Hand-over note after the customer visit

The customer sells toys through supermarkets and online. They want a foldable mini camera quadcopter with its own remote control, for beginners and older children who fly in the living room or outdoors on a calm, dry day. It is a cheap product; cost decides most arguments. Volume is 200,000 sets a year.

What they need:

- Ready to fly, the craft stays within 300 × 300 × 75 mm, measured over the turning propellers.
- Folded by hand, with its propellers still on, it drops into a box compartment of 170 × 170 × 75 mm.
- The remote, packed, stays within 160 × 90 × 50 mm.
- Craft and remote together, with all cells, weigh no more than 300 g.
- It hovers for 0.16 h (9.6 minutes) on a charge. At half charge it can still lift 1.25 times its own weight. It carries nothing but its own equipment.
- It notices obstacles on all four sides.
- The pilot sees a live picture on a phone. The view turns from straight ahead to straight down during flight, from the remote. A second view always shows the ground.
- The remote carries the pilot's phone, 60 to 75 mm wide and up to 200 g, in view while flying.
- Control reach is 80 m in the open.
- The flight battery comes out without tools and charges from the 5 V micro-USB lead that the customer packs. The remote runs on ordinary household cells.
- Beginners hit furniture. An arm that is knocked should give way and be pushed back by hand, and a broken propeller should be a one-minute job at home.

Processes, materials and suppliers are open.

## Design

**What the numbers ask for**

I take 141 g for the craft: 38 g shells, 30 g battery, 6 g flight board, 7 g cameras, 6 g obstacle sensor and 4 × 13.5 g arms. Each rotor then hovers at 0.141 × 9.81 / 4 = 0.35 N. For structure I use 0.6 N per rotor, full thrust on a fresh cell. The other load case is a 2 N phone in its holder.

**Large slow propellers, so a gear**

Flight time decides the drive. Propellers of 122 mm on a 139 × 148 mm pattern sweep 261 × 270 mm and leave 17 mm between tips fore and aft. Hover takes about 3.5 mN m at 5,700 rpm, or 2.1 W per rotor.

The cheapest layout is a 65 mm propeller straight on the motor. Power rises with 122/65 to 3.9 W, against 2.4 W for the larger one with gear losses. The craft would draw about 27 W instead of 17 W and land after 6 minutes. Direct drive of the large propeller fails too. A coreless 8.5 × 20 mm motor that runs 55,000 rpm on 3.7 V gives 3.7 / 5,760 = 0.64 mN m per ampere, so 3.5 mN m would need 5.4 A per motor.

One spur stage of 9 to 50 teeth, module 0.4, brings the motor torque down to 3.5 / (5.56 × 0.88) = 0.72 mN m, about 1.3 A with losses. At 7,100 rotor rpm the motor turns 39,400 rpm. An acetal pinion runs on a PA6 wheel; the pinion's teeth are shifted by +0.3 against undercut. The wheel's stem carries the propeller on two flats, so drive torque bypasses the 2 mm stainless shaft. That shaft runs in two brass bushes, and its head takes the thrust.

**Arms that fold and give way**

An arm could fold downward or sideways. A hinge that folds downward stays rigid against a level knock from furniture, which is the one that should open it. An upright hinge can give way to it. Thrust runs parallel to that hinge, so in steady flight little more than the rotor's reaction torque, at most 7 mN m, tries to turn the arm.

Each arm turns 120° on a 5 mm post of the lower shell. A tongue on the motor cover presses a bump into a notch at each end. I estimate release at 130 to 190 mN m, or 3.4 to 5 N at the rotor axis. Front arms swing rearward and rear arms forward, so a head-on or tail-on knock opens the detent. Folded pods lie 0.5 mm apart. The rear propellers sit 5 mm higher, so the blades can cross.

The arm is symmetrical, so one moulding serves all four corners. Motor type and propeller type set the direction of rotation.

**Seeing four sides with one receiver**

Four emitter and receiver pairs around the hull would need eight parts and four lead runs. Instead, four infrared emitters stand 90° apart on a small turret, with one 38 kHz receiver looking up. The controller pulses the emitters separately to tell the sides apart. The emitter axes lie at 58.5 mm, above the highest blades at 56.6 mm. A tube in the cover shades the receiver from the emitters.

**A nose that tilts**

The front camera hangs on two trunnions. A 1.7 g servo behind it turns it through a link with equal 4 mm cranks, so servo and camera angles match. Camera and housing weigh about 2.3 g. Even 10 mm off the axis that is 0.23 mN m, against 2.5 rated; the rest is for friction and the flat cable. The second camera looks through the belly. A bought Wi-Fi module sends both pictures to the phone.

**One cell, drawn out at the tail**

Two cells in series would halve the current, but charging them from 5 V needs a step-up converter. One 3.7 V, 900 mAh pouch cell needs only a simple charger. Hover at 17 W for 0.16 h uses 2.7 of its 3.3 Wh. Full throttle takes about 8.3 A; the blade plug bears 15 A, and the controller holds the motors to 9 A. The battery slides on two rails under the flight board and clicks behind a moulded latch. A notch in the belly bares its grip. The blade socket alone wouldn't take the customer's lead, so a micro-USB B socket sits beside it on the charge board. At 0.5 A the cell takes at least 0.9 / 0.5 = 1.8 h to fill.

**Mouldings for 200,000 sets**

At this volume nearly every own piece is injection moulded. Shells, arms and covers are ABS, with 1 mm shell walls and 1.1 mm arm walls. The shells part at one seam, so gates, trunnion slots and lead notches open toward it and need no slides. Propellers are PP, which bends before it breaks. The rotor shaft is headed from wire. Motors, servo, cameras, bushes, sticks and connectors are bought.

**The remote and its phone**

Two bought thumb-stick modules stand 104 mm apart. Between them a phone holder folds into a channel across the face; a fixed holder would stand above the packed height. Open, it leans on a chin of the case 15 mm from its hinge. The phone's 2 N acts 39 mm out, so the chin carries 2 × 39 / 15 = 5.2 N. Two springs close the jaw with about 9 N on a 75 mm phone. Three AAA cells feed the board. Control runs on a 2.4 GHz radio with 30 mm wire antennas, apart from the video link.

**Leads through a moving hub**

Two 1 mm leads run up beside each motor, along the arm's hollow channel and out through a window beside the fold post, where folding moves them least. All four motor plugs have the same pin-out. The turret's seven-core lead is long enough to plug in with the top shell lifted.

**Building and mending it**

Bushes go into the arm first. The wheel is laid in, and the shaft is pressed up into it from below. Motor, glued gear cap and screwed cover follow. Lamps, cameras and boards go into the lower shell, arms drop onto their posts, leads are plugged in, and the top closes with ten screws. Propellers and battery come last. At home, a propeller is one screw. A worn gear means a new arm, because its cap is glued.

**Check against the brief**

- Open size: met, 261 × 270 × 68 mm, which leaves 15 mm a side for the guards.
- Folded size: met, about 145 × 151 × 68 mm, with the front blades turned 30° and the rear ones 5° from the body's length.
- Remote: met, about 145 × 79 × 44 mm.
- Mass: the set is specified at 141 + 125 = 266 g. That is below 300 g, but without the guards; to be weighed with them.
- Hover time: 0.16 h on paper without the guards, with 18 % of the charge left; to be worked out with them and tested.
- Lift: estimated at 1.4 times the weight at half charge, without the guards. To keep 1.25 times, the four may weigh 141 × (1.4 / 1.25 − 1) = 17 g together; to be tested.
- Four-sided sensing: all sides are covered by layout; detection range to be tested.
- Views: met by layout, with 0 to 90° of tilt and a fixed ground view; the live picture on the phone is to be tested.
- Phone: width met, about 52 to 85 mm; grip on a 200 g phone to be tested.
- Reach of 80 m: to be tested.
- Battery and charging: removal without tools is met, and the remote takes three AAA cells. The customer's lead plugs into the micro-USB B socket on the charge board, which is 7.5 mm wide and stands in an 8.6 mm notch of the battery case; charging is to be tested.
- Knocks: missed against the folding direction, where the arm bears on its stop. In the folding direction it gives way; the release force is to be tested. Before release the notch, which holds at least 130 mN m against the rotor's 7, must hold the open arm without that stop; the lower shell then needs room for the arm to swing past, and how far has to be worked out.
- Propeller change: one screw; the minute is to be timed.
- Cost: not costed; pieces, moulds and assembly have to be priced for 200,000 sets a year before release.

Weak spots still open: the unhardened shaft can bend in a hard crash; the knock that bends it has to be worked out, and a hardened shaft chosen if furniture can deal it. A motor lead plugged into the wrong socket harms no circuit, but that rotor answers the wrong channel and the craft can tip over at take-off. So each motor must be run alone, and its corner checked, before the propellers go on.

The open blades I don't accept: at 7,100 rpm their tips run at π × 0.122 × 7,100 / 60 = 45 m/s, in a living room with children. Before release each propeller needs a guard round it that comes off for folding, stays below the emitter axes and lets a knocked arm leave its notch before two guards meet; mass, lift and hover time must be worked out again with its weight. The model doesn't have these guards yet; it also still has the arms' stops and lacks the room for an arm to swing past.

design.py (build123d, millimetres) builds the pieces and their assembly, and ends with product, the parts list, where each made piece names the folder of its shop programs. Its other words: bodies: what moves as one, the first standing still; joins: how the copies of a body hold; joints: a tree, each at 0 in the pose drawn; stops: copies that meet at the end of a range; loops: pins that close a linkage; couples: gears, screws, belts and cables; followers: pushed along until they touch; springs: their two ends; cables: drawn only; order: each copy with the way it comes from, and how far; show: about six seconds of the product at work; beside: lies by the product; bends: pressed aside as the other moves; limbs: a latch, tab or flap that bends as part of its piece; yearly: how many are made in a year; spec: the ratings, loads, sizes and flows of such a product; drives: what moves each axis; tools: tool points with their payload; balances: it walks, flies, swims or balances. Part 1 of 3:

FILE: design.py
"""Folding camera quadcopter with obstacle turret, and its remote. +x runs to the tail, +y to the craft's right."""

import functools
import math

from build123d import *


DRAFT, RIB_DRAFT = 1.0, 0.6
CUT = Mode.SUBTRACT

# Self-tapping screws: thread, pilot hole, clearance hole, room for the head
SMALL_SCREW, SMALL_PILOT, SMALL_CLEAR, SMALL_HEAD = 1.4, 1.1, 1.6, 3.1
SCREW, PILOT, CLEAR, HEAD_ROOM = 1.7, 1.35, 1.9, 3.6
CASE_SCREW, CASE_PILOT, CASE_CLEAR, CASE_HEAD = 2.2, 1.75, 2.4, 4.7

# Rotor pattern and folds
ROTOR_X, ROTOR_Y = 69.5, 74
FRONT_SWEEP, REAR_SWEEP = 121, 62  # heading of the right arms
ARM_LENGTH, FOLD = 38.5, 120
PROP_HEADINGS = (103, -12, -16.5, 3)  # front left, front right, rear left, rear right

# Shells
WALL = 1
BELLY, CHINE, SEAM, BELT, RIDGE = 18, 23, 33, 35.5, 47  # heights
RIM = [(-70, 0), (-69.4, 8), (-67.5, 14.3), (-62.3, 21.2), (-56, 26), (-20, 27.2), (-12, 27.4), (-9.5, 23.1), (-4, 22.8), (34, 20.4), (58.5, 19), (61, 15.5), (62.2, 0)]
CREASE = [(-68.2, 0), (-67.6, 7.6), (-65.8, 13.5), (-60.9, 20), (-55, 24.2), (-19.5, 24.2), (-11, 18.7), (-7, 16), (-3.5, 15.2), (34, 14.4), (57.8, 14.2), (60, 12.5), (61, 0)]
NOSE_POINTS = 4  # each side of the tip lie on one curve
CROWN = [(-74, 38), (-54, 43.7), (-34, 45.8), (-14, 46.2), (6, 46.2), (26, 45.9), (46, 45.4), (66, 44.7)]
CROWN_RADIUS, CROWN_HALF, BELLY_BEVEL = 95, 34, 2.2
SCOOP_X, SCOOP_HALF, SCOOP_FLOOR = -51, 13, 42.1
SCOOP_VENT = [(-51.1, 13.4), (-52, 14.5), (-53, 14.5), (-60, 13.1), (-60, 12.6), (-52.6, 12.6), (-51.9, 11.9)]
GILL_X, GILL_LENGTH, GILL_SLANT, GILL_Y, GILL_DEPTH = (16.3, 20.9), 2.4, 3.2, (16.6, 20.2), 0.3
KEY_X, KEY_D, KEY_SLOT, KEY_NECK, KEY_ROOT = 2.2, 7.2, 0.8, 2.4, 8.6  # the slot is as narrow as its steel can be
KEY_STEM, KEY_STEM_X = 1.8, KEY_X - 2.3  # a long lever keeps the neck at half its yield
SHOULDER = [(-34, 12.2), (2.7, 8.2), (8, 4.25)]  # half outline about the fold axis
SHOULDER_TOP, SHOULDER_BEVEL, PLATEAU_INSET, PLATEAU_RISE = 38, 1.4, 2.9, 0.4
DIMPLE_D, DIMPLE_FRONT, DIMPLE_REAR = 1.8, -12.7, -20.2
SHOULDER_FLOOR, SHOULDER_SOLE, SOLE_D, SOLE_RIB = 25.1, 23.1, 7, 4  # a boss under the post and a rib under each detent notch
POST_D, POST_TOP, COLLAR_D, HINGE_PLAY, END_PLAY, PIVOT_SCREW = 5, 33.6, 7.2, 0.2, 0.1, 14
BOSS_D, BOSS_SLEEVE_D, BOSS_SOCKET, BOSS_SEAT = 3.8, 6.2, 1, 30.5
STOP_BACK, STOP_END, STOP_LIP, FRAME_Z = -5, 4.2, 1.2, (39.2, 34.3)  # fold stop and its lip; lower edges of the front and the rear frame
SHOULDER_BOSS, NOSE_BOSS = -20.2, (-57, 17.5)
PIP_D, PIP_HEIGHT, PIP_PITCH, SHOULDER_PIP, BLADE_PIP = 1.4, 0.4, 2.4, -9, 13  # one pip marks propeller A and its shoulders, two mark B
BELLY_VENTS_X, BELLY_VENT_Y, BELLY_VENT = (-41, -38, -35, -32, -29), 15, (1.4, 7)
KEEL_Y, KEEL_X, KEEL_GAP, RIB = 5, (31.5, 60), 0.1, 1.2  # ribs that hold the battery down

# Tail panel
PANEL_X, PANEL_HALF, PANEL_CORNER = (36, 60.3), 14.3, 3
PANEL_SEAT, PANEL_CHANNEL, PANEL_TOP, CHANNEL_HALF = 43.4, 44.9, 45.5, 5.6
PANEL_KNEE, PANEL_FALL = 52.2, 0.5
EYE_AT, EYE_D = (48.3, 10.5), 7.6
PAD = [(36.4, 5), (45.8, 3.9)]
PAD_RIBS_X = (38.3, 40.1, 41.9, 43.7)
PEG_D, PANEL_PEGS = 2, [(46, 0), (56, 0)]

# Lamp strips
STRIP_PATH = [(-25, 27.1), (-12, 27.42), (-6, 24.4), (0, 22.58), (25.5, 20.97)]
STRIP_Z, STRIP_THICK = (27.5, 32), 0.3
LAMP, LAMP_START, LAMP_PITCH, LAMP_COUNT = (3.2, 0.7, 2.8), 2.2, 9.4, 6
LAMP_LEAD_X = -19.5

# Arm and pod, about the fold axis
ARM_WALL, COVER_WALL, ARM_WIDTH, HUB_D, SLEEVE_D = 1.1, 0.9, 11.4, 11.6, 7.4
HUB_WEBS = [(55, 6.2), (180, 5.4), (-55, 6.2)]  # heading and reach
ARM_BOTTOM, ARM_TOP = SHOULDER_FLOOR + END_PLAY, SEAM - 2 * END_PLAY
POD_D, POD_TOP, DECK, DECK_TOP = 23.8, 35.3, 29.8, 31
HOOD_D, HOOD_BORE, HOOD_TOP, CAP_WALL = 8.3, 6, 38.4, 1
CAP_SPIGOT, CAP_KEY, CAP_HOLE = 0.8, 2, 5.7
LEAD_WINDOW = (3.9, 8, 3.3)  # from, to, half width; the motor's plug of 5.6 x 1.9 passes
LEG_SLOT, LEG_SLOT_X, LEG_SLOT_Z, SOLE_HOLE = 2.4, 2.2, (3, 19.4), 3  # two slots a side bare the motor's can to the rotor's wash
SEAT_GRIP, BUSH_GRIP = 0.08, 0.03  # interference of the motor's and the bushes' seats, under 1 % of each
TUBE_D, TUBE_END = 6.8, 23.5
COVER_SCREW_AT, COVER_BOSS_D, COVER_SEAT = (37, 7.4), 3.3, 24
BOWL_BOTTOM, KNEE, LEG_X, LEG_WIDTH, FOOT_X, FOOT_WIDTH = 20.4, 7.5, (18.6, 32.6), 11.4, (22.8, 30.6), 7
# Fold detent: the cover's tongue shuts the lead channel and presses its bump into a notch of the shoulder's floor; it lets go at 130 to 190 N mm
TONGUE_TIP, TONGUE_HORNS, TONGUE_WIDTH, TONGUE_THICK = 5.2, 22, 8.7, (1.1, 1.9)  # at the tip and at the root; 9 N/mm
TONGUE_KNEE = 21  # down to here the leg's top is squared off under the tongue's root
DETENT_R, BUMP, BUMP_HEIGHT, BUMP_FLANK, NOTCH_DEPTH = 6.7, (3, 2), 1.05, 55, 0.85
DETENT_LEAD = 0.35  # the notch lies so far past the stop; the bump stays 0.5 up its flank and presses the arm on the stop

# Drive: 8520 coreless motor, one spur stage, shaft in two flanged bushes
MOTOR_D, MOTOR_LENGTH, MOTOR_SHAFT, MOTOR_SHAFT_LENGTH = 8.5, 20, 1, 4.8
MODULE, PINION_TEETH, GEAR_TEETH, SHIFT, BACKLASH = 0.4, 9, 50, 0.3, 0.06
MESH = MODULE * (PINION_TEETH + GEAR_TEETH) / 2
MOTOR_X = ARM_LENGTH - MESH
PINION_Z, PINION_FACE, PINION_BORE = 31, 4.7, 0.96  # the usual bore of acetal pinions on a 1 mm shaft; it is blind, and stops on the shaft's end
GEAR_Z, GEAR_FACE, GEAR_WEB, GEAR_RIM_D, GEAR_HOLES, GEAR_HOLE_D, GEAR_HOLE_R = 31.6, 2.4, 1.1, 16.6, 6, 3.4, 5.6
STEM_D, SPIGOT_D, SPIGOT_FLATS, SPIGOT_LENGTH = 5, 4, 3.1, 4.9
SHAFT_D, SHAFT_LENGTH, SHAFT_HEAD, SHAFT_FLOAT = 2, 18.5, (3.6, 0.9), 0.3
KNURL_D, KNURL_LENGTH, SHAFT_GRIP = 1.6, 4.5, 0.04  # the knurl rises to 1.8 and passes the bushes untouched
BUSH_BORE, BUSH_D, BUSH_LENGTH, BUSH_FLANGE = 2.04, 4, 2.5, (5.4, 0.5)
SHAFT_Z = TUBE_END - BUSH_FLANGE[1] - SHAFT_FLOAT + END_PLAY

# Propellers; the rear pair stands higher and passes over the front pair when folded
FRONT_PROP_Z, REAR_PROP_Z = 43, 48
PROP_RADIUS, PROP_HUB_D, PROP_HUB, PROP_WEB, PROP_RECESS_D = 61, 8, 9, 1.3, 3.6
BLADE = [(1, -3.3), (4, -3.6), (14, -12.6), (PROP_RADIUS - 0.8, -4.7), (PROP_RADIUS, 0.3), (PROP_RADIUS - 0.8, 5.3), (1, 3.5)]
BLADE_LEAD, BLADE_TOP = 5.5, 8.6
BLADE_ROWS = [(0, 0.13, 0.0175, 1.5), (19, 0.095, 0.0163, 1.15), (38, 0.065, 0.0155, 0.95), (57, 0.042, 0.015, 0.85), (76, 0.025, 0.0148, 0.8)]  # radius, slope, camber, thickness

# Turret, about its own axis
TURRET_X, TURRET_WALL, TURRET_SEAT = -21.8, 1.1, 44.6
PEDESTAL_X, PEDESTAL_HALF, PEDESTAL_R, PEDESTAL_TOP = (-15, 17.3), 13, 8.5, 50
NECK_D, HEAD_BOTTOM, HEAD_SEAM, HEAD_TOP = 20, 52, 58.5, 65
HEAD_HALF_LENGTH, HEAD_HALF, HEAD_FLAT, HEAD_BEVEL, HEAD_GROOVE_Y = 12.8, 11.8, 9.2, 2.6, 8.1
CHEEK_D, CHEEK_Y, CHEEK_HEIGHT = 22.6, 2.3, 3.4
WINDOW_THICK, EMITTER_D, EMITTER_R, RECEIVER_D, RECEIVER_Z = 1.8, 3, 9.7, 5, 59
PEDESTAL_SCREWS = [(-11.8, 0), (12.6, 0)]
HEAD_SCREWS, SHADE_D = [(4.6, 4.6), (-4.6, -4.6)], 6.1  # bore of the tube that shades the receiver from the emitters
TURRET_LEAD, TURRET_SLOT = Location((4, -4, 0), 45), (9.8, 3.6)  # the lead's plug of 8.9 x 2.7 passes
TURRET_CORES = [(0.65 * k, 0.6 * (-1) ** (k + 1)) for k in range(-3, 4)]  # pads about the lead's middle
EMITTER_PITCH, RECEIVER_PITCH = 2.54, 1.9
TURRET_BOARD, TURRET_BOARD_Z, THIN_BOARD = (20.4, 19.6), 55.5, 0.8

# Cameras and video board
CAMERA_AT, CAMERA_SIZE, CAMERA_FRONT, CAMERA_BACK, CAMERA_WALL, CAMERA_R = (-60.5, 0, 26.6), (13, 18), 10, 2.5, 1.1, 3
TRUNNION_D, TRUNNION_END, FRICTION_CORD, TILT = 4, 12.4, 1, 90
CRANK_R, CRANK_THICK, CRANK_PIN, HORN_PIN, LINK_WIDTH, LINK_THICK, LINK_PLAY = 4, 1.2, 2, 1.2, 2.6, 1.1, 0.15  # crank, link and horn make a parallelogram
SERVO_AT, SERVO, SERVO_FACE, SERVO_LUG = (-46.2, 0, 35.6), (6.2, 13, 13.5), 9.6, (6, 7)  # a 1.7 g servo that stands on end
LINK_Y, LINK_LENGTH, LINK_GUARD_X = TRUNNION_END + LINK_PLAY, math.dist(CAMERA_AT, SERVO_AT), (-59, -46)
CHIN_X, CHIN_HALF = -51.5, 9.75
SENSOR, SENSOR_HEIGHT, LENS_D, LENS_HEIGHT = 8, 4, 6.5, 1.6
DOWN_CAMERA_X = -34
VIDEO_X, VIDEO_HALF, VIDEO_Z, VIDEO_SCREWS = (-39.5, -18.5), 12.5, 27.5, [(-37, 9), (-21, -9)]

# Flight board
FLIGHT_X, FLIGHT_HALF, FLIGHT_Z, FLIGHT_THICK = (-32, 17), 17.5, 34.6, 1  # leads are clipped to 0.8 under the board, 1.1 clear of the battery
FLIGHT_SCREWS, FLIGHT_RESTS = [(-14, 14.5), (-14, -14.5)], [(-24, 16), (-24, -16), (4, 16.3), (4, -16.3)]
FLIGHT_TOP, SWITCH_HEIGHT, SWITCH_GAP, SWITCH_TRAVEL = FLIGHT_Z + FLIGHT_THICK, 4.3, 0.3, 0.25  # PTS645 tact switches
MOTOR_PLUGS = [(-28.4, -12.6, 180), (-28.4, 12.6, 180), (13.4, -12.6, 0), (13.4, 12.6, 0)]  # x, y, heading of the mouth
TURRET_PLUG, VIDEO_PLUG, SERVO_PLUG = (14, 0, 0), (-29, 4.3, 180), (-29, -4.3, 180)
LAMP_PLUGS, ANTENNA_PAD = [(-19.3, -14.6, -90), (-19.3, 14.6, 90)], (3.2, -7.2)

# Battery module
BATTERY_X, BATTERY_HALF, BATTERY_Z, BATTERY_WALL, BATTERY_TRAVEL = (-9.5, 61), 14.3, (20.1, 32.7), 1, 71
CELL, CELL_X, CELL_PAD = (52, 25, 9), 7.4, (4.3, 1.9)
CHARGE_X, CHARGE_HALF, CHARGE_Z, CHARGE_PEGS = (-8.2, 6.4), 12.9, 26.7, [(4, 10.6), (4, -10.6)]
SOCKET, SOCKET_Y, USB_Y, USB_WIDTH = (7, 8, 3.9), -6, 6, 8.6
USB_SOCKET = (5, 7.5, 2.6)  # depth, width, height
BLADE_PITCH, PLUG_BACK, PLUG_WAIST, RAIL_Y, GUIDES_X = 3.6, 5, 1.4, 9, (-4, 14, 28, 52)
RAMP_X, RAMP, CHARGE_LAMP, CHARGE_LAMP_D = 56, 20, (-0.4, 11), 2  # rails and keels open toward the mouth at this angle; the lamp's window
LATCH_X, LATCH_ROOT, LATCH_END, LATCH_WIDTH, LATCH_SLOT, LATCH_THICK = 44, 28, 46.6, 14, 0.8, 1.7
LATCH_FLANK, LATCH_PRESS = 55, 0.05  # 0.87 of catch with the battery up on its keels
DIRECTOR, BEAD = (0.6, 0.3), (0.7, 0.14)  # width and height of the energy directors, as moulded and as melted by ultrasound
FINGER_X, FINGER_WIDTH = 49.5, 15  # the notch in the belly that bares the battery's grip

# Remote, about the middle between its sticks; +x runs toward the pilot
REMOTE_AT, REMOTE_TURN = (-121, -2.6, 0), -5
CASE_WALL, CASE_SEAM, CASE_BELT, CASE_FACE, CASE_CHINE, CASE_BEVEL = 1.3, 22, 24, 30, 6, 4
CASE_RIM = [(-26, 0), (-26.2, 25), (-26.8, 51), (-23.8, 60.5), (-19.8, 68.5), (-12, 72.3), (31.5, 72.3), (42.3, 62.3), (42.5, 47), (42.3, 33.5), (40.8, 30.5), (40.8, 0)]
CASE_TOP = [(-24.3, 0), (-24.4, 25), (-24.8, 50.5), (-21.6, 59.3), (-17.5, 66.3), (-10.5, 69.3), (30.5, 69.3), (37.3, 60.5), (37.4, 47), (37.4, 32), (37.4, 29), (37.4, 0)]
FACET_EDGE, FACET_FOOT, FACET_DROP = [(5, 73), (38, 46)], [(15, 73), (39, 47.5)], 1.2
NICKS, NICK_DEPTH = [[(-27, 23.5), (-18.5, 35), (-27, 28.5)], [(38.6, 44.5), (42, 46.8), (42, 48.4)]], 0.35
STICK_Y, STICK_PIVOT, STICK_TILT = 52, 21.5, 25
BEZEL = [(16.8, 0), (15.4, 1.8), (14.4, 1.8), (11, 0.4)]  # radius, height over the face
STICK_OPENING, STICK_CORNER = 21, 7.5
DOME_R, DOME_WALL, DOME_STEM_D = 12.6, 1, 6.4
DOME_RIM, DOME_FOOT, LEVER_TOP = 5, 6.7, 13.5
KNOB_D, KNOB_Z, KNOB_HEIGHT, KNOB_DISH_D, KNOB_NOTCHES = 18, 17.8, 4.5, 10, 18  # the skirt clears the bezel with both axes at full tilt
BUTTONS, POWER_BUTTON, BUTTON_D, BUTTON_HOLE, BUTTON_TOP = [(-13.3, 28), (3.8, 25.2), (20.3, 29.5)], (21.8, 44.8), 8.5, 9.2, 31.3
PILOT_LAMP, PILOT_LAMP_D = (-6.3, 21), 2
TREE_BARS_X, TREE_SPINE_Y, TREE_WIDTH, TREE_THICK = (-2.6, 13.8, 32), 18.6, 1.8, 1.2
TREE_PEGS, TREE_PEG_D, STAKE_HEAD = [(-2.6, 34.6), (13.8, 31.8), (32, 37)], 1.6, (2.8, 0.5)
SLOT_HALF, SLOT_FLOOR, BRIDGE_X, BRIDGE_R = 15.5, 23.5, (-4.7, 30.5), 1
CASE_SCREWS, HINGE_SCREW, CASE_BOSS_D, CASE_SLEEVE_D = [(-12.5, 62), (29, 57)], (-21.8, 20.8), 4.8, 7.2
REMOTE_BOARD_Z, REMOTE_BOARD_THICK, BOARD_RESTS = 14.4, 1, [(-12, 34), (24, 37), (8, 40.5), (8, 63.5)]
REMOTE_BOARD = [(-2, 0), (-2, 18.5), (-18, 18.5), (-18, 60), (-14.5, 66.5), (30, 66.5), (35, 60), (35, 18.5), (27.8, 18.5), (27.8, 0)]
REMOTE_BOARD_TOP, REMOTE_ANTENNA_PAD = REMOTE_BOARD_Z + REMOTE_BOARD_THICK, (14.2, 30)
TRIGGER_Y, TRIGGER_WIDTH, TRIGGER_Z, TRIGGER_FACE, TRIGGER_SWITCH = 43, 14, (16.4, 21.6), -27.8, -20.15
TRIGGER_PEG, TRIGGER_TENON, TRIGGER_EYE = (-21, 27), (1.6, 3), (4, 5.4)  # a flat tenon keeps the key from turning
BAY_X, BAY_HALF, BAY_ROOF = (-3.2, 29), 25.3, 12.7  # for three AAA cells to IEC 60086
AAA_D, AAA_LENGTH, AAA_PITCH, AAA_Z, AAA_SHIFT = 10.3, 44.3, 10.7, 7.1, 0.6  # the plus studs stand 0.2 proud of the ribs
DOOR_X, DOOR_HALF, DOOR_THICK, DOOR_SCREW_Y, DOOR_CUP = (-5, 30.8), 34, 1.4, 30, (6, 2.9)
BAY_MIDDLE = sum(BAY_X) / 2
TERMINALS, CELL_LEAD_PADS = [(BAY_MIDDLE - AAA_PITCH, 1), (BAY_MIDDLE + AAA_PITCH, -1)], [(-2, 34), (28.5, -33)]

# Phone holder, about its hinge and lying folded
HOLDER_AT, HOLDER_OPEN = (-20.5, 0, 25), 150
HOLDER_HALF, HOLDER_LENGTH, BARREL_R, HOLDER_WALL = 14.65, 56.5, 5, 1.2
HOLDER_SCREW_AT, HOLDER_SCREW, LIP_X = (53.3, 12.3), 4.5, (5, 6.8)
LIP_DEPTH, GRIP_WIDTH = 11.7, 26
GRIP = [(0, 0), (10, 0), (10, 1.8), (8.8, 2.9), (0, 0.6)]  # height, thickness: a rubber wedge on each lip leans 15 deg over the phone's edge
JAW_END, JAW_LIP, JAW_TRAVEL = 63, (61.1, 62.9), 36.5  # for phones 52 to 85 wide
SLIDE_HALF, SLIDE_TAIL, SLIDE_PLAY, SPRING_SEAT = 10, (0.2, 3), 0.15, 54.8
SPRING_D, SPRING_WIRE, SPRING_COILS, SPRING_FREE, SPRING_Y = 3.4, 0.35, 33, 54, 2.55  # two springs, 9 N on a 75 mm phone
SPRING_LENGTH, SPRING_Z = SPRING_SEAT - SLIDE_TAIL[1], (BARREL_R - HOLDER_WALL) / 2
REST_REACH, REST_HALF, REST_FOOT = 15, 14.6, 9  # the open holder lies on a chin of the case, so far out from its hinge
CLICK_X, CLICK_Z, CLICK_THICK, CLICK_SPAN, CLICK_HALF = (-24, -17), 17.05, 1.6, 27.4, 15.2  # the click spring under the barrel
CLICK_TOOTH, CLICK_LAND, CLICK_WIDTH, CLICK_FLANK, CLICK_PRESS = 1.2, 0.6, 7, 50, 0.5

# The four corners: front left, front right, rear left, rear right
CORNERS = ("front left", "front right", "rear left", "rear right")
SIDES = (-1, 1, -1, 1)
HEADINGS = (-FRONT_SWEEP, FRONT_SWEEP, -REAR_SWEEP, REAR_SWEEP)
FOLD_WAYS = (1, -1, -1, 1)
PROP_WAYS = (-1, 1, 1, -1)  # type A turns clockwise seen from above, type B the other way
ROTORS = [(x, side * ROTOR_Y) for x, side in zip((-ROTOR_X, -ROTOR_X, ROTOR_X, ROTOR_X), SIDES)]
ARMS = [Location((*rotor, 0), heading) * Location((-ARM_LENGTH, 0, 0)) for rotor, heading in zip(ROTORS, HEADINGS)]


def point(place, x=0, y=0, z=0):
    return tuple(round(v, 3) for v in (place * Location((x, y, z))).position)


def up(z, at=(0, 0)):
    return Location((*at, z))


def down(z, at=(0, 0)):
    """Turned over, as a screw that is driven from below."""
    return Location((*at, z), (180, 0, 0))


def across(y):
    return Location((0, y, 0), (90, 0, 0))


def pair(x, y):
    return [(x, -y), (x, y)]


PIVOTS = [point(arm)[:2] for arm in ARMS]
SHELL_SCREWS = [point(arm, SHOULDER_BOSS)[:2] for arm in ARMS] + pair(*NOSE_BOSS)
TURRET_SCREWS = [(TURRET_X + x, y) for x, y in PEDESTAL_SCREWS]


# Drafted features. Each has its given size at z0 and narrows toward z1; a negative draft widens it.
def lean(height, draft=DRAFT):
    return abs(height) * math.tan(math.radians(draft))


def cone(at, d, z0, z1, draft=DRAFT):
    plane = Plane((*at, z0), x_dir=(1, 0, 0), z_dir=(0, 0, z1 - z0))
    if not draft:
        return Solid.make_cylinder(d / 2, abs(z1 - z0), plane)
    return Solid.make_cone(d / 2, d / 2 - lean(z1 - z0, draft), abs(z1 - z0), plane)


def rod(start, way, d, length):
    return Solid.make_cylinder(d / 2, length, Plane(start, z_dir=way))


def inset(points, by):
    """A polygon moved inward."""
    turn = math.copysign(1, sum(a[0] * b[1] - b[0] * a[1] for a, b in zip(points, points[1:] + points[:1])))
    moved = []
    for before, here, after in zip(points[-1:] + points[:-1], points, points[1:] + points[:1]):
        a, b = (Vector(here) - Vector(before)).normalized(), (Vector(after) - Vector(here)).normalized()
        step = Vector(-a.Y - b.Y, a.X + b.X) * (turn * by / (1 + a.dot(b)))
        moved.append((here[0] + step.X, here[1] + step.Y))
    return moved


def whole(half):
    """An outline from its half on the +y side."""
    return half + [(x, -y) for x, y in reversed(half) if y]


def sided(points, side):
    return [(x, side * y) for x, y in points]


def ring(points, z):
    return Wire.make_polygon([(x, y, z) for x, y in points])


def frame(xs, ys, z, r=0, by=0):
    """A rectangle with corners of radius r, moved inward."""
    (x0, x1), (y0, y1) = sorted(xs), sorted(ys)
    outline = ring([(x0 + by, y0 + by), (x1 - by, y0 + by), (x1 - by, y1 - by), (x0 + by, y1 - by)], z)
    if r:
        face = Face(outline)
        return face.fillet_2d(r - by, face.vertices()).outer_wire()
    return outline


def oval(xs, width, z, by=0):
    """A round-ended outline along x, moved inward."""
    a, b, r = xs[0] + width / 2, xs[1] - width / 2, width / 2 - by
    return Wire([Edge.make_line((a, -r, z), (b, -r, z)), Edge.make_three_point_arc((b, -r, z), (b + r, 0, z), (b, r, z)),
                 Edge.make_line((b, r, z), (a, r, z)), Edge.make_three_point_arc((a, r, z), (a - r, 0, z), (a, -r, z))])


def stack(*outlines):
    return Solid.make_loft(outlines, ruled=True)


def prism(points, z0, z1, draft=DRAFT):
    if not draft:
        return Solid.extrude(Face(ring(points, z0)), (0, 0, z1 - z0))
    return stack(ring(points, z0), ring(inset(points, lean(z1 - z0, draft)), z1))


def slab(xs, ys, z0, z1, r=0, draft=DRAFT):
    if not draft:
        return Solid.extrude(Face(frame(xs, ys, z0, r)), (0, 0, z1 - z0))
    return stack(frame(xs, ys, z0, r), frame(xs, ys, z1, r, lean(z1 - z0, draft)))


def block(xs, ys, z0, z1, r=0):
    return slab(xs, ys, z0, z1, r, 0)


def wedge(section, ys):
    """A section of (x, z) drawn across y."""
    return Solid.extrude(Face(Wire.make_polygon([(x, ys[0], z) for x, z in section])), (0, ys[1] - ys[0], 0))


def span(size, middle=0):
    return middle - size / 2, middle + size / 2


def grown(limits, by):
    return limits[0] - by, limits[1] + by


def turned(profile, at=(0, 0)):
    """A profile of (radius, z) revolved about an upright axis."""
    return Solid.revolve(Face(Wire.make_polygon([(at[0] + r, at[1], z) for r, z in profile])), 360, Axis((*at, 0), (0, 0, 1)))


def pilot(at, d, mouth, end):
    """A blind hole for a self-tapping screw, with its lead-in."""
    way, r = math.copysign(1, end - mouth), d / 2 + 0.02
    return turned([(0, mouth), (r + 0.2, mouth), (r, mouth + way * 0.3), (r - lean(end - mouth, RIB_DRAFT), end), (0, end)], at)


def flatted(d, flats, z0, z1, draft=RIB_DRAFT):
    """A round pin with two flats, which carries torque."""
    return cone((0, 0), d, z0, z1, draft) & slab(span(2 * d), span(flats), z0, z1, draft=draft)


def pips(x, turning):
    """Where the marks of a propeller type lie."""
    return [(x + k * PIP_PITCH, 0) for k in range(1 if turning < 0 else 2)]


def under(skin, features, z):
    """Features that hang from a shell: cut off at its skin, and whole below z."""
    return Compound(features) & (skin + block(span(300), span(300), 0, z))


def u_slot(x, ys, d, axis_z, mouth_z):
    """A bearing slot across a wall, open toward mouth_z, with a lead-in."""
    flare = lean(mouth_z - axis_z, 2)
    a, b, low = (x - d / 2, ys[0], axis_z), (x + d / 2, ys[0], axis_z), (x, ys[0], axis_z - math.copysign(d / 2, mouth_z - axis_z))
    sides = Wire.make_polygon([b, (b[0] + flare, ys[0], mouth_z), (a[0] - flare, ys[0], mouth_z), a], close=False)
    return Solid.extrude(Face(Wire([Edge.make_three_point_arc(a, low, b), *sides.edges()])), (0, ys[1] - ys[0], 0))


# The craft's skin. Each function gives the outer body, or with a wall the room that lies so far inside it.
def hull_ring(half, z, by):
    points = [(x, y, z) for x, y in inset(whole(half), by)]
    nose = Edge.make_spline([Vector(p) for p in points[-NOSE_POINTS:] + points[:NOSE_POINTS + 1]], parameters=list(range(2 * NOSE_POINTS + 1)))
    tail = len(half) - 1
    flanks = [Wire.make_polygon(run, close=False).edges() for run in (points[NOSE_POINTS:tail], points[tail + 1:1 - NOSE_POINTS])]
    return Wire([nose, *flanks[0], Edge.make_three_point_arc(*points[tail - 1:tail + 2]), *flanks[1]])


def crown(wall):
    drop = CROWN_RADIUS - math.sqrt(CROWN_RADIUS ** 2 - CROWN_HALF ** 2)
    sections = []
    for x, z in CROWN:
        left, right = (x, -CROWN_HALF, z - wall - drop), (x, CROWN_HALF, z - wall - drop)
        under = Wire.make_polygon([right, (x, CROWN_HALF, BELLY), (x, -CROWN_HALF, BELLY), left], close=False)
        sections.append(Wire([Edge.make_three_point_arc(left, (x, 0, z - wall), right), *under.edges()]))
    return Solid.make_loft(sections)


def flanks(wall):
    low = SEAM - bool(wall)
    return stack(hull_ring(RIM, low, wall), hull_ring(RIM, BELT - 0.3 * wall, wall + lean(BELT - low, 2)), hull_ring(CREASE, RIDGE, 1.15 * wall))


def panel_outline():
    front, rear = PANEL_X
    return whole([(front, PANEL_HALF - PANEL_CORNER), (front + PANEL_CORNER, PANEL_HALF), (rear - 1, PANEL_HALF - 0.4), (rear, PANEL_HALF - 1.6)])


@functools.cache
def upper_skin(wall=0.0):
    with BuildPart() as skin:
        add(flanks(wall))
        add(crown(wall), mode=Mode.INTERSECT)
        add(slab((RIM[0][0] - 5, SCOOP_X + wall), grown(span(2 * SCOOP_HALF), wall), SCOOP_FLOOR - wall, RIDGE, 1 + wall, -2), mode=CUT)
        add(slab(grown([TURRET_X + x for x in PEDESTAL_X], wall + 0.15), grown(span(2 * PEDESTAL_HALF), wall + 0.15), TURRET_SEAT - wall, RIDGE, PEDESTAL_R + wall, -2), mode=CUT)
        seat = [(x + 4 * (x > EYE_AT[0]), y) for x, y in panel_outline()]
        add(prism(inset(seat, -wall - 0.1), PANEL_SEAT - wall, RIDGE, -2), mode=CUT)
        outline = whole(SHOULDER)
        shoulder = stack(ring(inset(outline, wall), SEAM - bool(wall)), ring(inset(outline, wall + 0.15), SHOULDER_TOP - 1.8 - 0.45 * wall),
                         ring(inset(outline, SHOULDER_BEVEL + 0.55 * wall), SHOULDER_TOP - wall))
        if not wall:
            shoulder += prism(inset(outline, PLATEAU_INSET), SHOULDER_TOP, SHOULDER_TOP + PLATEAU_RISE, 30)
        add([arm * shoulder for arm in ARMS])
    return skin.part


@functools.cache
def lower_skin(wall=0.0):
    top, flank = SEAM + bool(wall), 1.1 * wall
    with BuildPart() as skin:
        add(stack(hull_ring(RIM, BELLY + wall, BELLY_BEVEL + 0.65 * wall), hull_ring(RIM, CHINE + 0.2 * wall, flank + lean(top - CHINE)), hull_ring(RIM, top, flank)))
        add([arm * prism(inset(whole(SHOULDER), wall), top, SHOULDER_FLOOR - WALL + wall) for arm in ARMS])
        add(slab((RIM[0][0] - 5, CHIN_X + 1.2 * wall), grown(span(2 * CHIN_HALF), 1.2 * wall), top, BELLY - 1, draft=-RIB_DRAFT), mode=CUT)
    return skin.part


def key_slot():
    """The slot that frees the power key on its neck."""
    outer = cone((KEY_X, 0), KEY_D + 2 * KEY_SLOT, PANEL_SEAT, RIDGE, 0) + block((KEY_X, KEY_ROOT), span(KEY_NECK + 2 * KEY_SLOT), PANEL_SEAT, RIDGE)
    return outer - cone((KEY_X, 0), KEY_D, PANEL_SEAT, RIDGE, 0) - block((KEY_X, KEY_ROOT), span(KEY_NECK), PANEL_SEAT, RIDGE)


def power_ring(at, top):
    """The ring that is sunk into a power key."""
    return cone(at, 4.6, top - 0.25, top + 1, 0) - cone(at, 3.4, top - 0.25, top + 1, 0)


def lead_slot(z0, z1):
    """The way of the turret's lead and plug."""
    return TURRET_LEAD * block(*map(span, TURRET_SLOT), z0, z1, 0.8)


def make_upper_shell():
    roof = SHOULDER_TOP - WALL
    with BuildPart() as shell:
        add(upper_skin())
        add(upper_skin(WALL), mode=CUT)
        # Screw bosses, battery keels with their ramps, and the keepers of the trunnions and the servo hang from the roof
        hanging = [cone(at, BOSS_D, SEAM, RIDGE, -RIB_DRAFT) for at in SHELL_SCREWS]
        keel_z = BATTERY_Z[1] + KEEL_GAP
        ramp = wedge([(RAMP_X, keel_z), (RAMP_X + 6, keel_z + lean(6, RAMP)), (RAMP_X + 6, keel_z)], span(4 * KEEL_Y))
        hanging += [slab(KEEL_X, span(RIB, side * KEEL_Y), keel_z, RIDGE, draft=-RIB_DRAFT) - ramp for side in (-1, 1)]
        hanging.append(slab(span(SERVO[0] - 1, SERVO_AT[0]), span(RIB, SERVO_FACE - 1.2), SERVO_AT[2] + SERVO[0] / 2 + 0.05, RIDGE, draft=-RIB_DRAFT))
        hanging += [slab(span(TRUNNION_D - 0.4, CAMERA_AT[0]), span(WALL, side * (CHIN_HALF + WALL / 2 + 0.15)), CAMERA_AT[2] + TRUNNION_D / 2 + END_PLAY, RIDGE, draft=-RIB_DRAFT) for side in (-1, 1)]
        # A frame ties each pair of shoulders; ribs lead from each fold post to its screw boss and to the skirt over its stop
        hanging += [slab(span(RIB, x), span(2 * y), z, RIDGE, draft=-RIB_DRAFT) for (x, y), z in zip(SHELL_SCREWS[1:4:2], FRAME_Z)]
        for arm, way in zip(ARMS, FOLD_WAYS):
            hanging += [arm * slab(xs, ys, FRAME_Z[1], RIDGE, draft=-RIB_DRAFT) for xs, ys in (((SHOULDER_BOSS, 0), span(RIB)), (span(RIB), (0, -way * SHOULDER[0][1])))]
        hanging.append(cone((KEY_STEM_X, 0), KEY_STEM, FLIGHT_TOP + SWITCH_HEIGHT + SWITCH_GAP, RIDGE, -DRAFT))
        add([under(upper_skin(0.4 * WALL), [feature], SEAM + 0.5) for feature in hanging])
        # Collars take the tips of the fold posts and hold the arms down
        low, socket = ARM_TOP + 0.02, POST_D / 2 + 0.03
        add([turned([(0, POST_TOP), (socket - 0.1, POST_TOP), (socket, low + 0.2), (socket + 0.2, low), (COLLAR_D / 2, low), (COLLAR_D / 2 + 0.06, roof + 0.3), (0, roof + 0.3)], at) for at in PIVOTS])
        add([pilot(at, PILOT, POST_TOP, roof + 0.6) for at in PIVOTS] + [pilot(at, PILOT, SEAM, roof + (0.1 if at[0] > 0 else 2.5)) for at in SHELL_SCREWS], mode=CUT)
        # Power key with its ring
        add(key_slot(), mode=CUT)
        add(power_ring((KEY_X, 0), max(z for _, z in CROWN)), mode=CUT)
        # The vent round the nose scoop, gills on the waist, dimples on the shoulders
        add(prism(whole(SCOOP_VENT), SEAM + 6, RIDGE, 0), mode=CUT)
        gills = [prism(sided([(x, GILL_Y[0]), (x + GILL_LENGTH, GILL_Y[0]), (x + GILL_LENGTH + GILL_SLANT, GILL_Y[1]), (x + GILL_SLANT, GILL_Y[1])], side), BELT, RIDGE, 0) for x in GILL_X for side in (-1, 1)]
        add(Compound(gills) - flanks(GILL_DEPTH), mode=CUT)
        add([cone(point(arm, u)[:2], DIMPLE_D, SHOULDER_TOP + PLATEAU_RISE, SHOULDER_TOP + 0.1, 45) for arm, u in zip(ARMS, (DIMPLE_FRONT, DIMPLE_FRONT, DIMPLE_REAR, DIMPLE_REAR))], mode=CUT)
        # Holes for the turret's screws and lead and the panel's pegs
        holes = [(at, CLEAR) for at in TURRET_SCREWS] + [(at, PEG_D + 0.1) for at in PANEL_PEGS]
        add([cone(at, d, SCOOP_FLOOR - 1, RIDGE, 0) for at, d in holes] + [Pos(TURRET_X, 0) * lead_slot(SCOOP_FLOOR, RIDGE)], mode=CUT)
    return shell.part


def lower_notches():
    """What is open toward the seam: the arms' gates, whose ends are the fold stops, the battery's mouth, trunnion slots and lead notches."""
    half, top = ARM_WIDTH / 2 + 0.02, SEAM + 1
    gate = [(0, -half), (STOP_END, -half), (12, -half - 0.8), (12, 14), point(Rot(0, 0, FOLD), 19, -half)[:2], point(Rot(0, 0, FOLD), 19, half)[:2], point(Rot(0, 0, FOLD), 0, half)[:2]]
    notches = [arm * prism(sided(gate, way), SHOULDER_FLOOR, top, -RIB_DRAFT) for arm, way in zip(ARMS, FOLD_WAYS)]
    notches.append(slab((RAMP_X, BATTERY_X[1] + 4), span(2 * BATTERY_HALF + 0.3), BELLY + WALL, top, draft=-DRAFT))
    notches.append(u_slot(CAMERA_AT[0], span(2 * TRUNNION_END), TRUNNION_D + 0.2, CAMERA_AT[2], top))
    notches.append(slab(span(7, CHIN_X), span(8), BELLY + WALL, top, draft=-DRAFT))
    notches += [slab(span(1.6, LAMP_LEAD_X), span(4, side * STRIP_PATH[0][1]), STRIP_Z[1] - 1, top, draft=-2) for side in (-1, 1)]
    return notches


def fold_stop(way):
    """The thick wall that an open arm bears on, with a lip that hooks behind the upper shell's skirt."""
    ys, outline = (-way * (ARM_WIDTH / 2 + 0.11), -way * SHOULDER[0][1]), whole(SHOULDER)
    with BuildPart() as stop:
        add(prism(inset(outline, WALL / 2), SEAM, SHOULDER_FLOOR - WALL / 2) & slab((STOP_BACK, SHOULDER[-1][0]), ys, SEAM, BELLY, draft=-RIB_DRAFT))
        add(prism(inset(outline, WALL + 0.15), SEAM, SEAM + STOP_LIP, 5) & block((STOP_BACK, -1.2), ys, SEAM, SEAM + STOP_LIP))
        add(cone((0, 0), HUB_D + 0.5, SHOULDER_FLOOR, RIDGE, -RIB_DRAFT), mode=CUT)
    return stop.part


def screw_wells():
    return [cone(at, HEAD_ROOM, BOSS_SEAT, BELLY - 1, -RIB_DRAFT) for at in SHELL_SCREWS]


def detent_bump(z, height):
    return slab(span(BUMP[0], DETENT_R), span(BUMP[1]), z, z - height, draft=90 - BUMP_FLANK)


def fold_seat(way):
    """The post that an arm is laid on, and the boss and ribs under it."""
    ribs = [Rot(0, 0, turn) * slab((0, 2 * DETENT_R), span(SOLE_RIB), SHOULDER_FLOOR - WALL, SHOULDER_SOLE) for turn in (0, way * FOLD)]
    with BuildPart() as seat:
        add([cone((0, 0), SOLE_D, SHOULDER_FLOOR - WALL, SHOULDER_SOLE), *ribs])
        add(prism(whole(SHOULDER), SEAM, BELLY), mode=Mode.INTERSECT)
        add(turned([(0, SHOULDER_SOLE), (POST_D / 2 + lean(ARM_TOP - SHOULDER_SOLE, RIB_DRAFT), SHOULDER_SOLE), (POST_D / 2, ARM_TOP), (POST_D / 2 - 0.08, POST_TOP - 0.3), (POST_D / 2 - 0.4, POST_TOP), (0, POST_TOP)]))
    return seat.part


def detent_notches(way):
    """For the open and the folded arm; each has the bump's section and lies a little past its stop."""
    notch = slab((DETENT_R - BUMP[0] / 2 - 0.3, DETENT_R + BUMP[0]), span(BUMP[1]), ARM_BOTTOM, SHOULDER_FLOOR - NOTCH_DEPTH, draft=90 - BUMP_FLANK)
    return [Rot(0, 0, way * turn) * Pos(0, way * lead) * notch for turn, lead in ((0, -DETENT_LEAD), (FOLD, DETENT_LEAD))]


def pivot_holes():
    return [cone(at, CLEAR, POST_TOP, SHOULDER_SOLE - 1, -RIB_DRAFT) for at in PIVOTS]


def servo_cradle():
    """A box that takes the servo's lower end: its lug drops in behind the first wall, and its face bears on the second."""
    xs, floor, foot = span(SERVO[0] + 0.1, SERVO_AT[0]), BELLY + WALL, SERVO_AT[2] + SERVO[0] / 2 - SERVO[2]
    ys = (SERVO_LUG[0] - 0.1, SERVO_FACE + 0.1)
    with BuildPart() as cradle:
        add(slab((CHIN_X + WALL / 2, xs[1] + 1.3), grown(ys, 1.3), SEAM - 2, floor, draft=-RIB_DRAFT))
        add(slab(xs, (0, ys[1]), foot, SEAM, draft=-RIB_DRAFT), mode=CUT)
        add(slab(xs, (ys[0], ys[1] - 0.6), foot, floor, draft=RIB_DRAFT), mode=CUT)
    return cradle.part


def latch_tooth(x, base, tip, half):
    """A tooth across the battery's way with a 30 deg flank toward the tail and its holding flank toward the nose."""
    height = abs(tip - base)
    return wedge([(x - lean(height, 90 - LATCH_FLANK), base), (x, tip), (x + 0.6, tip), (x + 0.6 + lean(height, 60), base)], span(2 * half))


def make_lower_shell():
    floor, bay_end, socket_z = BELLY + WALL, BATTERY_X[0], CHARGE_Z + THIN_BOARD
    with BuildPart() as shell:
        add(lower_skin())
        add(lower_skin(WALL), mode=CUT)
        # Screw sleeves and the battery's side guides grow out of the walls
        standing = [cone(at, BOSS_SLEEVE_D, SEAM, BELLY, -RIB_DRAFT) for at in SHELL_SCREWS]
        standing += [slab(span(RIB, x), (side * (BATTERY_HALF + 0.3), side * 25), SEAM - 3, BELLY, draft=-RIB_DRAFT) for x in GUIDES_X for side in (-1, 1)]
        add(lower_skin(WALL / 2) & Compound(standing))
        add([cone(at, BOSS_SLEEVE_D, SEAM, SEAM + BOSS_SOCKET) - cone(at, BOSS_D + 0.15, SEAM, SEAM + BOSS_SOCKET, -5) for at in SHELL_SCREWS])
        add([arm * fold_stop(way) for arm, way in zip(ARMS, FOLD_WAYS)])
        add(lower_notches() + screw_wells(), mode=CUT)
        # Fold posts, detent notches, and the marks of the propellers' types
        add([arm * fold_seat(way) for arm, way in zip(ARMS, FOLD_WAYS)])
        add([arm * notch for arm, way in zip(ARMS, FOLD_WAYS) for notch in detent_notches(way)], mode=CUT)
        add([arm * cone(at, PIP_D, SHOULDER_FLOOR - WALL, SHOULDER_FLOOR - WALL - PIP_HEIGHT, 30) for arm, turning in zip(ARMS, PROP_WAYS) for at in pips(SHOULDER_PIP, turning)])
        add([cone(at, CLEAR, BELLY, SEAM + 1, 0) for at in SHELL_SCREWS] + pivot_holes(), mode=CUT)
        # Battery bay: rails with their ramps, end wall with the plug's slot, gussets, a post behind the plug, latch and finger notch
        rail_top = BATTERY_Z[0] - 0.02
        add([wedge([(bay_end - 0.5, floor), (bay_end - 0.5, rail_top), (RAMP_X, rail_top), (RAMP_X + lean(rail_top - floor, 90 - RAMP), floor)], span(RIB, side * RAIL_Y)) for side in (-1, 1)])
        add(slab((bay_end - 1.34, bay_end - 0.12), span(2 * RAIL_Y + 5), SEAM - 1, floor, draft=-RIB_DRAFT))
        add(slab(span(4, bay_end), span(SOCKET[1] - 1.9, SOCKET_Y), socket_z, SEAM, draft=-DRAFT), mode=CUT)
        add([slab((bay_end - 8, bay_end - 1), span(RIB, y), socket_z - 0.1, floor, draft=-RIB_DRAFT) for y in (SOCKET_Y, USB_Y)])
        add(slab((bay_end - 8, bay_end - PLUG_BACK - 0.1), span(RIB, SOCKET_Y), socket_z + SOCKET[2], floor, draft=-RIB_DRAFT))
        add(block((FINGER_X, BATTERY_X[1] + 5), span(FINGER_WIDTH), BELLY, floor, 2), mode=CUT)
        latch, root_top = ((LATCH_ROOT, LATCH_END), span(LATCH_WIDTH)), BELLY + LATCH_THICK
        add(wedge([(LATCH_ROOT - 8, floor), (LATCH_ROOT - 5, root_top), (LATCH_ROOT, root_top), (LATCH_X - 2.5, floor)], span(2 * RAIL_Y)))
        add(block((LATCH_ROOT, LATCH_END + LATCH_SLOT), grown(latch[1], LATCH_SLOT), BELLY, root_top) - block(*latch, BELLY, root_top), mode=CUT)
        add(latch_tooth(LATCH_X, floor, BATTERY_Z[0] - 0.03, LATCH_WIDTH / 2 - 1))
        # Posts for the flight board and the video board
        add([cone(at, BOSS_D, FLIGHT_Z, floor, -RIB_DRAFT) for at in FLIGHT_SCREWS] + [cone(at, 2, FLIGHT_Z, floor, -RIB_DRAFT) for at in FLIGHT_RESTS])
        add([cone(at, BOSS_D, VIDEO_Z, floor, -RIB_DRAFT) for at in VIDEO_SCREWS])
        add([pilot(at, PILOT, FLIGHT_Z, FLIGHT_Z - 5.5) for at in FLIGHT_SCREWS] + [pilot(at, PILOT, VIDEO_Z, floor) for at in VIDEO_SCREWS], mode=CUT)
        # The servo's cradle, and the wall that keeps the tilt link on its pins
        guard = LINK_Y + LINK_THICK + 0.3
        add([servo_cradle(), slab(LINK_GUARD_X, (guard, guard + RIB), SEAM - 0.5, floor, draft=-RIB_DRAFT)])
        # Nest and window of the down camera, the tilt stop, cooling slots
        nest = span(SENSOR + 0.2, DOWN_CAMERA_X), span(SENSOR + 0.2)
        add(block(grown(nest[0], 1.2), grown(nest[1], 1.2), floor, floor + 2) - block(*nest, floor, floor + 2))
        add(cone((DOWN_CAMERA_X, 0), LENS_D + 0.2, BELLY, floor, 0), mode=CUT)
        add(block((CAMERA_AT[0] + CAMERA_SIZE[0] / 2 - 0.1, CHIN_X + WALL / 2), span(7), BELLY, floor))
        add([block(span(BELLY_VENT[0], x), span(BELLY_VENT[1], side * BELLY_VENT_Y), BELLY, floor) for x in BELLY_VENTS_X for side in (-1, 1)], mode=CUT)
    return shell.part

def make_tail_panel():
    with BuildPart() as panel:
        add(prism(panel_outline(), PANEL_SEAT, PANEL_TOP, 6))
        add(slab(grown(PANEL_X, 2), span(2 * CHANNEL_HALF), PANEL_CHANNEL, PANEL_TOP + 1, draft=-50), mode=CUT)
        for z, half in ((PANEL_TOP, 2 * PANEL_HALF), (PANEL_CHANNEL, CHANNEL_HALF)):
            add(wedge([(PANEL_KNEE, z), (PANEL_X[1], z - PANEL_FALL), (PANEL_X[1], z)], span(2 * half)), mode=CUT)
        pad = whole(PAD)
        add(prism(pad, PANEL_CHANNEL, PANEL_TOP + 0.2, 15))
        add(prism(inset(pad, 1.1), PANEL_CHANNEL + 0.3, PANEL_TOP + 0.2, 0), mode=CUT)
        add([block(span(0.9, x), span(5.2), PANEL_CHANNEL, PANEL_TOP + 0.1) for x in PAD_RIBS_X])
        # Two dummy sensor eyes
        add([cone(at, EYE_D, PANEL_SEAT + 0.9, PANEL_TOP + 0.5, 4) for at in pair(*EYE_AT)])
        add([cone(at, EYE_D - 2, PANEL_TOP, PANEL_TOP + 1, -20) for at in pair(*EYE_AT)], mode=CUT)
        add([cone(at, PEG_D, PANEL_SEAT, PANEL_SEAT - 2) for at in PANEL_PEGS])
    return panel.part


def strip_line(out=0.0, z=0.0):
    a, b, c, d, e = [(x, y + out, z) for x, y in STRIP_PATH]
    return Wire([Edge.make_line(a, b), Edge.make_three_point_arc(b, c, d), Edge.make_line(d, e)])


def make_lamp_strip():
    height = STRIP_Z[1] - STRIP_Z[0]
    inner, outer = strip_line(0, -height / 2), strip_line(STRIP_THICK, -height / 2)
    with BuildPart() as strip:
        extrude(Face(Wire([*inner.edges(), *outer.edges(), Edge.make_line(inner @ 0, outer @ 0), Edge.make_line(inner @ 1, outer @ 1)])), height, dir=(0, 0, 1))
    return strip.part


def lamp_places():
    line = strip_line(STRIP_THICK)
    along = [(LAMP_START + k * LAMP_PITCH) / line.length for k in range(LAMP_COUNT)]
    return [Location(line @ t, math.degrees(math.atan2((line % t).Y, (line % t).X))) for t in along]


def make_strip_lamp():
    with BuildPart() as lamp:
        Box(*LAMP, align=(Align.CENTER, Align.MIN, Align.CENTER))
    return lamp.part


# Arm, pod and drive
POD_AT, MOTOR_AT = (ARM_LENGTH, 0), (MOTOR_X, 0)


def arm_skin(wall=0.0):
    low, wider = ARM_BOTTOM - bool(wall), 2 * lean(bool(wall))
    with BuildPart() as skin:
        add(cone((0, 0), HUB_D - 2 * wall + wider, low, ARM_TOP - wall))
        add(slab((0, ARM_LENGTH - 4), span(ARM_WIDTH - 2 * wall + wider), low, ARM_TOP - wall))
        add(cone(POD_AT, POD_D - 2 * wall + wider, low, POD_TOP if not wall else DECK_TOP - wall * (DECK_TOP - DECK) / ARM_WALL))
        add(cone(POD_AT, POD_D - 2 * ARM_WALL - 0.2 + 2 * wall, DECK_TOP - wall * (DECK_TOP - DECK) / ARM_WALL, POD_TOP + 1, -DRAFT), mode=CUT)
    return skin.part


def post_bore():
    r = (POST_D + HINGE_PLAY) / 2
    mouth = r + lean(ARM_TOP - ARM_BOTTOM, RIB_DRAFT)
    return turned([(0, ARM_BOTTOM), (mouth + 0.3, ARM_BOTTOM), (mouth, ARM_BOTTOM + 0.3), (r, ARM_TOP), (0, ARM_TOP)])


def bush_seat(mouth, way):
    r, z = (BUSH_D - BUSH_GRIP) / 2, lambda depth: mouth + way * depth
    middle = (DECK_TOP - TUBE_END) / 2
    return turned([(0, mouth), (r + 0.25, mouth), (r, z(0.3)), (r, z(BUSH_LENGTH + 0.2)), (r - 0.5, z(middle)), (0, z(middle))], POD_AT)


def make_arm():
    with BuildPart() as arm:
        add(arm_skin())
        add(arm_skin(ARM_WALL), mode=CUT)
        # Sleeve on the fold post with its three webs, two of them behind the faces that meet the stops, and the lead window
        add(cone((0, 0), SLEEVE_D, ARM_BOTTOM, ARM_TOP - ARM_WALL, -RIB_DRAFT))
        add([Rot(0, 0, turn) * slab((SLEEVE_D / 2 - 0.5, reach), span(RIB), ARM_BOTTOM, ARM_TOP - ARM_WALL / 2, draft=-RIB_DRAFT) for turn, reach in HUB_WEBS])
        add([post_bore(), block(LEAD_WINDOW[:2], span(2 * LEAD_WINDOW[2]), ARM_TOP - ARM_WALL, ARM_TOP, 0.8)], mode=CUT)
        # Motor seat for an 8.5 x 20 can, the wall round the pinion, and the notch that clocks the cap
        add(cone(MOTOR_AT, MOTOR_D + 2.5, ARM_BOTTOM, ARM_TOP - 0.5, -RIB_DRAFT) + cone(MOTOR_AT, HOOD_D, DECK, POD_TOP) - cone(POD_AT, POD_D - 2 * ARM_WALL - 0.2, DECK_TOP, POD_TOP + 1, -DRAFT))
        add(turned([(0, ARM_BOTTOM), (MOTOR_D / 2 + 0.2, ARM_BOTTOM), ((MOTOR_D - SEAT_GRIP) / 2, DECK - 2.9), ((MOTOR_D - SEAT_GRIP) / 2, DECK), (0, DECK)], MOTOR_AT), mode=CUT)
        add([pinion_room(), block((ARM_LENGTH, ARM_LENGTH + POD_D), span(CAP_KEY + 0.1), POD_TOP - CAP_SPIGOT - 0.05, POD_TOP)], mode=CUT)
        # Tube for the bushes and bosses for the cover's screws
        add([cone(POD_AT, TUBE_D, TUBE_END, DECK, -RIB_DRAFT)] + [cone(at, COVER_BOSS_D, ARM_BOTTOM, DECK, -RIB_DRAFT) for at in pair(*COVER_SCREW_AT)])
        add([bush_seat(TUBE_END, 1), bush_seat(DECK_TOP, -1)], mode=CUT)
        add([pilot(at, SMALL_PILOT, ARM_BOTTOM, DECK) for at in pair(*COVER_SCREW_AT)], mode=CUT)
    return arm.part


def pinion_room():
    return cone(MOTOR_AT, HOOD_BORE, DECK, POD_TOP + 1)


def hood(wall=0.0):
    """The cap's hump, from the pinion to the rotor's stem."""
    width = HOOD_D - 2 * lean(POD_TOP - DECK)
    xs, low = grown((MOTOR_X, ARM_LENGTH), width / 2), POD_TOP - bool(wall)
    with BuildPart() as hump:
        add(stack(oval(xs, width, low, wall), oval(xs, width, HOOD_TOP - wall, wall + lean(HOOD_TOP - POD_TOP, 2))))
        if not wall:
            fillet(hump.edges().group_by(Axis.Z)[-1], 0.7)
    return hump.part


def make_gear_cap():
    r, low = POD_D / 2 - lean(POD_TOP - ARM_BOTTOM), POD_TOP - CAP_SPIGOT
    spigot = POD_D / 2 - ARM_WALL - 0.1
    with BuildPart() as cap:
        add([turned([(0, POD_TOP), (r, POD_TOP), (r - 0.05, POD_TOP + 0.4), (r - 0.9, POD_TOP + CAP_WALL), (0, POD_TOP + CAP_WALL)], POD_AT), hood()])
        # A spigot centres it in the pod's rim, and a key clocks it
        add(turned([(spigot - CAP_WALL, POD_TOP), (spigot, POD_TOP), (spigot, low + 0.3), (spigot - 0.25, low), (spigot - CAP_WALL, low)], POD_AT))
        add(block((ARM_LENGTH + spigot - 0.5, ARM_LENGTH + r - 0.1), span(CAP_KEY), low, POD_TOP))
        add([hood(CAP_WALL), cone(POD_AT, CAP_HOLE, POD_TOP, HOOD_TOP, 0)], mode=CUT)
    return cap.part


def cover_skin(wall=0.0):
    top = ARM_BOTTOM + bool(wall)
    r = POD_D / 2 - wall
    with BuildPart() as skin:
        add(turned([(0, top), (r, top), (r - 0.2, BOWL_BOTTOM + 1.6 + 0.4 * wall), (r - 1.8 + 0.6 * wall, BOWL_BOTTOM + wall), (0, BOWL_BOTTOM + wall)], POD_AT))
        add(stack(oval(FOOT_X, FOOT_WIDTH, wall, 0.85 * wall), oval(LEG_X, LEG_WIDTH, KNEE, wall + lean(top - KNEE, RIB_DRAFT)), oval(LEG_X, LEG_WIDTH, top, wall)))
    return skin.part


def cover_wells():
    return [cone(at, SMALL_HEAD, COVER_SEAT, BOWL_BOTTOM - 1, -DRAFT) for at in pair(*COVER_SCREW_AT)]


def leg_slots():
    return [slab(span(LEG_SLOT, MOTOR_X + way * LEG_SLOT_X), span(2 * LEG_WIDTH), *LEG_SLOT_Z[::-1], draft=-RIB_DRAFT) for way in (-1, 1)]


def make_motor_cover():
    tip, root = (ARM_BOTTOM + thick for thick in TONGUE_THICK)
    with BuildPart() as cover:
        add([cover_skin(), slab((LEG_X[0] - 0.05, LEG_X[0] + LEG_WIDTH / 2 - 1.2), span(ARM_WIDTH - 0.6), ARM_BOTTOM, TONGUE_KNEE, 0.8, 2)])
        add([cover_skin(COVER_WALL), *leg_slots()], mode=CUT)
        # Screw sleeves, two ledges under the motor with ribs that pinch its can, and the air's outlet
        ledge, pinch = DECK - MOTOR_LENGTH - 0.03, (MOTOR_D - SEAT_GRIP) / 2
        inside = [cone(at, SMALL_HEAD + 1.9, ARM_BOTTOM, BOWL_BOTTOM, -DRAFT) for at in pair(*COVER_SCREW_AT)]
        inside += [slab(span(RIB, MOTOR_X), (side * 2.4, side * LEG_WIDTH), ledge, 0, draft=-RIB_DRAFT) for side in (-1, 1)]
        add(cover_skin(COVER_WALL / 2) & Compound(inside))
        rib = [(pinch, ledge), (pinch, ledge + 1.8), (pinch + 0.5, ledge + 3.8), (pinch + 0.5, ledge)]
        add([Solid.extrude(Face(Wire.make_polygon([(MOTOR_X - RIB / 2, side * y, z) for y, z in rib])), (RIB, 0, 0)) for side in (-1, 1)])
        add(cone(MOTOR_AT, SOLE_HOLE, 0, COVER_WALL, 0), mode=CUT)
        # The detent's tapered tongue; its root fits the arm's channel and so locates the cover
        tongue = wedge([(TONGUE_TIP, ARM_BOTTOM), (TONGUE_TIP, tip), (LEG_X[0], root), (LEG_X[0], ARM_BOTTOM)], span(TONGUE_WIDTH))
        horns = slab((LEG_X[0] - 0.05, TONGUE_HORNS), span(ARM_WIDTH - 2 * ARM_WALL - 0.06), ARM_BOTTOM, root)
        add([tongue, detent_bump(ARM_BOTTOM, BUMP_HEIGHT), horns - stack(oval(LEG_X, LEG_WIDTH, ARM_BOTTOM, COVER_WALL), oval(LEG_X, LEG_WIDTH, ARM_TOP, COVER_WALL))])
        add(cover_wells() + [cone(at, SMALL_CLEAR, BOWL_BOTTOM, ARM_BOTTOM, 0) for at in pair(*COVER_SCREW_AT)], mode=CUT)
    return cover.part


def teeth(count, shift):
    """A 20 deg involute outline with one tooth on +x."""
    pitch, pressure = MODULE * count / 2, math.radians(20)
    base, tip, root = pitch * math.cos(pressure), pitch + MODULE * (0.95 + shift), pitch - MODULE * (1.25 - shift)
    involute = lambda r: math.tan(a := math.acos(min(base / r, 1))) - a
    half = lambda r: (MODULE * (math.pi / 2 + 2 * shift * math.tan(pressure)) - BACKLASH) / (2 * pitch) + involute(pitch) - involute(r)
    at = lambda r, a: (r * math.cos(a), r * math.sin(a))
    start, step, edges = max(base, root), 2 * math.pi / count, []
    for k in range(count):
        for side in (-1, 1):
            edges.append(Edge.make_three_point_arc(*[at(r, k * step + side * half(r)) for r in (start, (start + tip) / 2, tip)]))
            if start > root:
                edges.append(Edge.make_line(*[at(r, k * step + side * half(start)) for r in (root, start)]))
        edges.append(Edge.make_line(at(tip, k * step - half(tip)), at(tip, k * step + half(tip))))
        edges.append(Edge.make_line(at(root, k * step + half(start)), at(root, (k + 1) * step - half(start))))
    return Face(Wire(edges))


def pinion_bore():
    r, depth = PINION_BORE / 2, DECK + MOTOR_SHAFT_LENGTH - PINION_Z
    return turned([(0, 0), (r + 0.15, 0), (r, 0.3), (r, depth), (0, depth)])


def make_pinion():
    with BuildPart() as pinion:
        extrude(teeth(PINION_TEETH, SHIFT), PINION_FACE, dir=(0, 0, 1))
        add(pinion_bore(), mode=CUT)
    return pinion.part
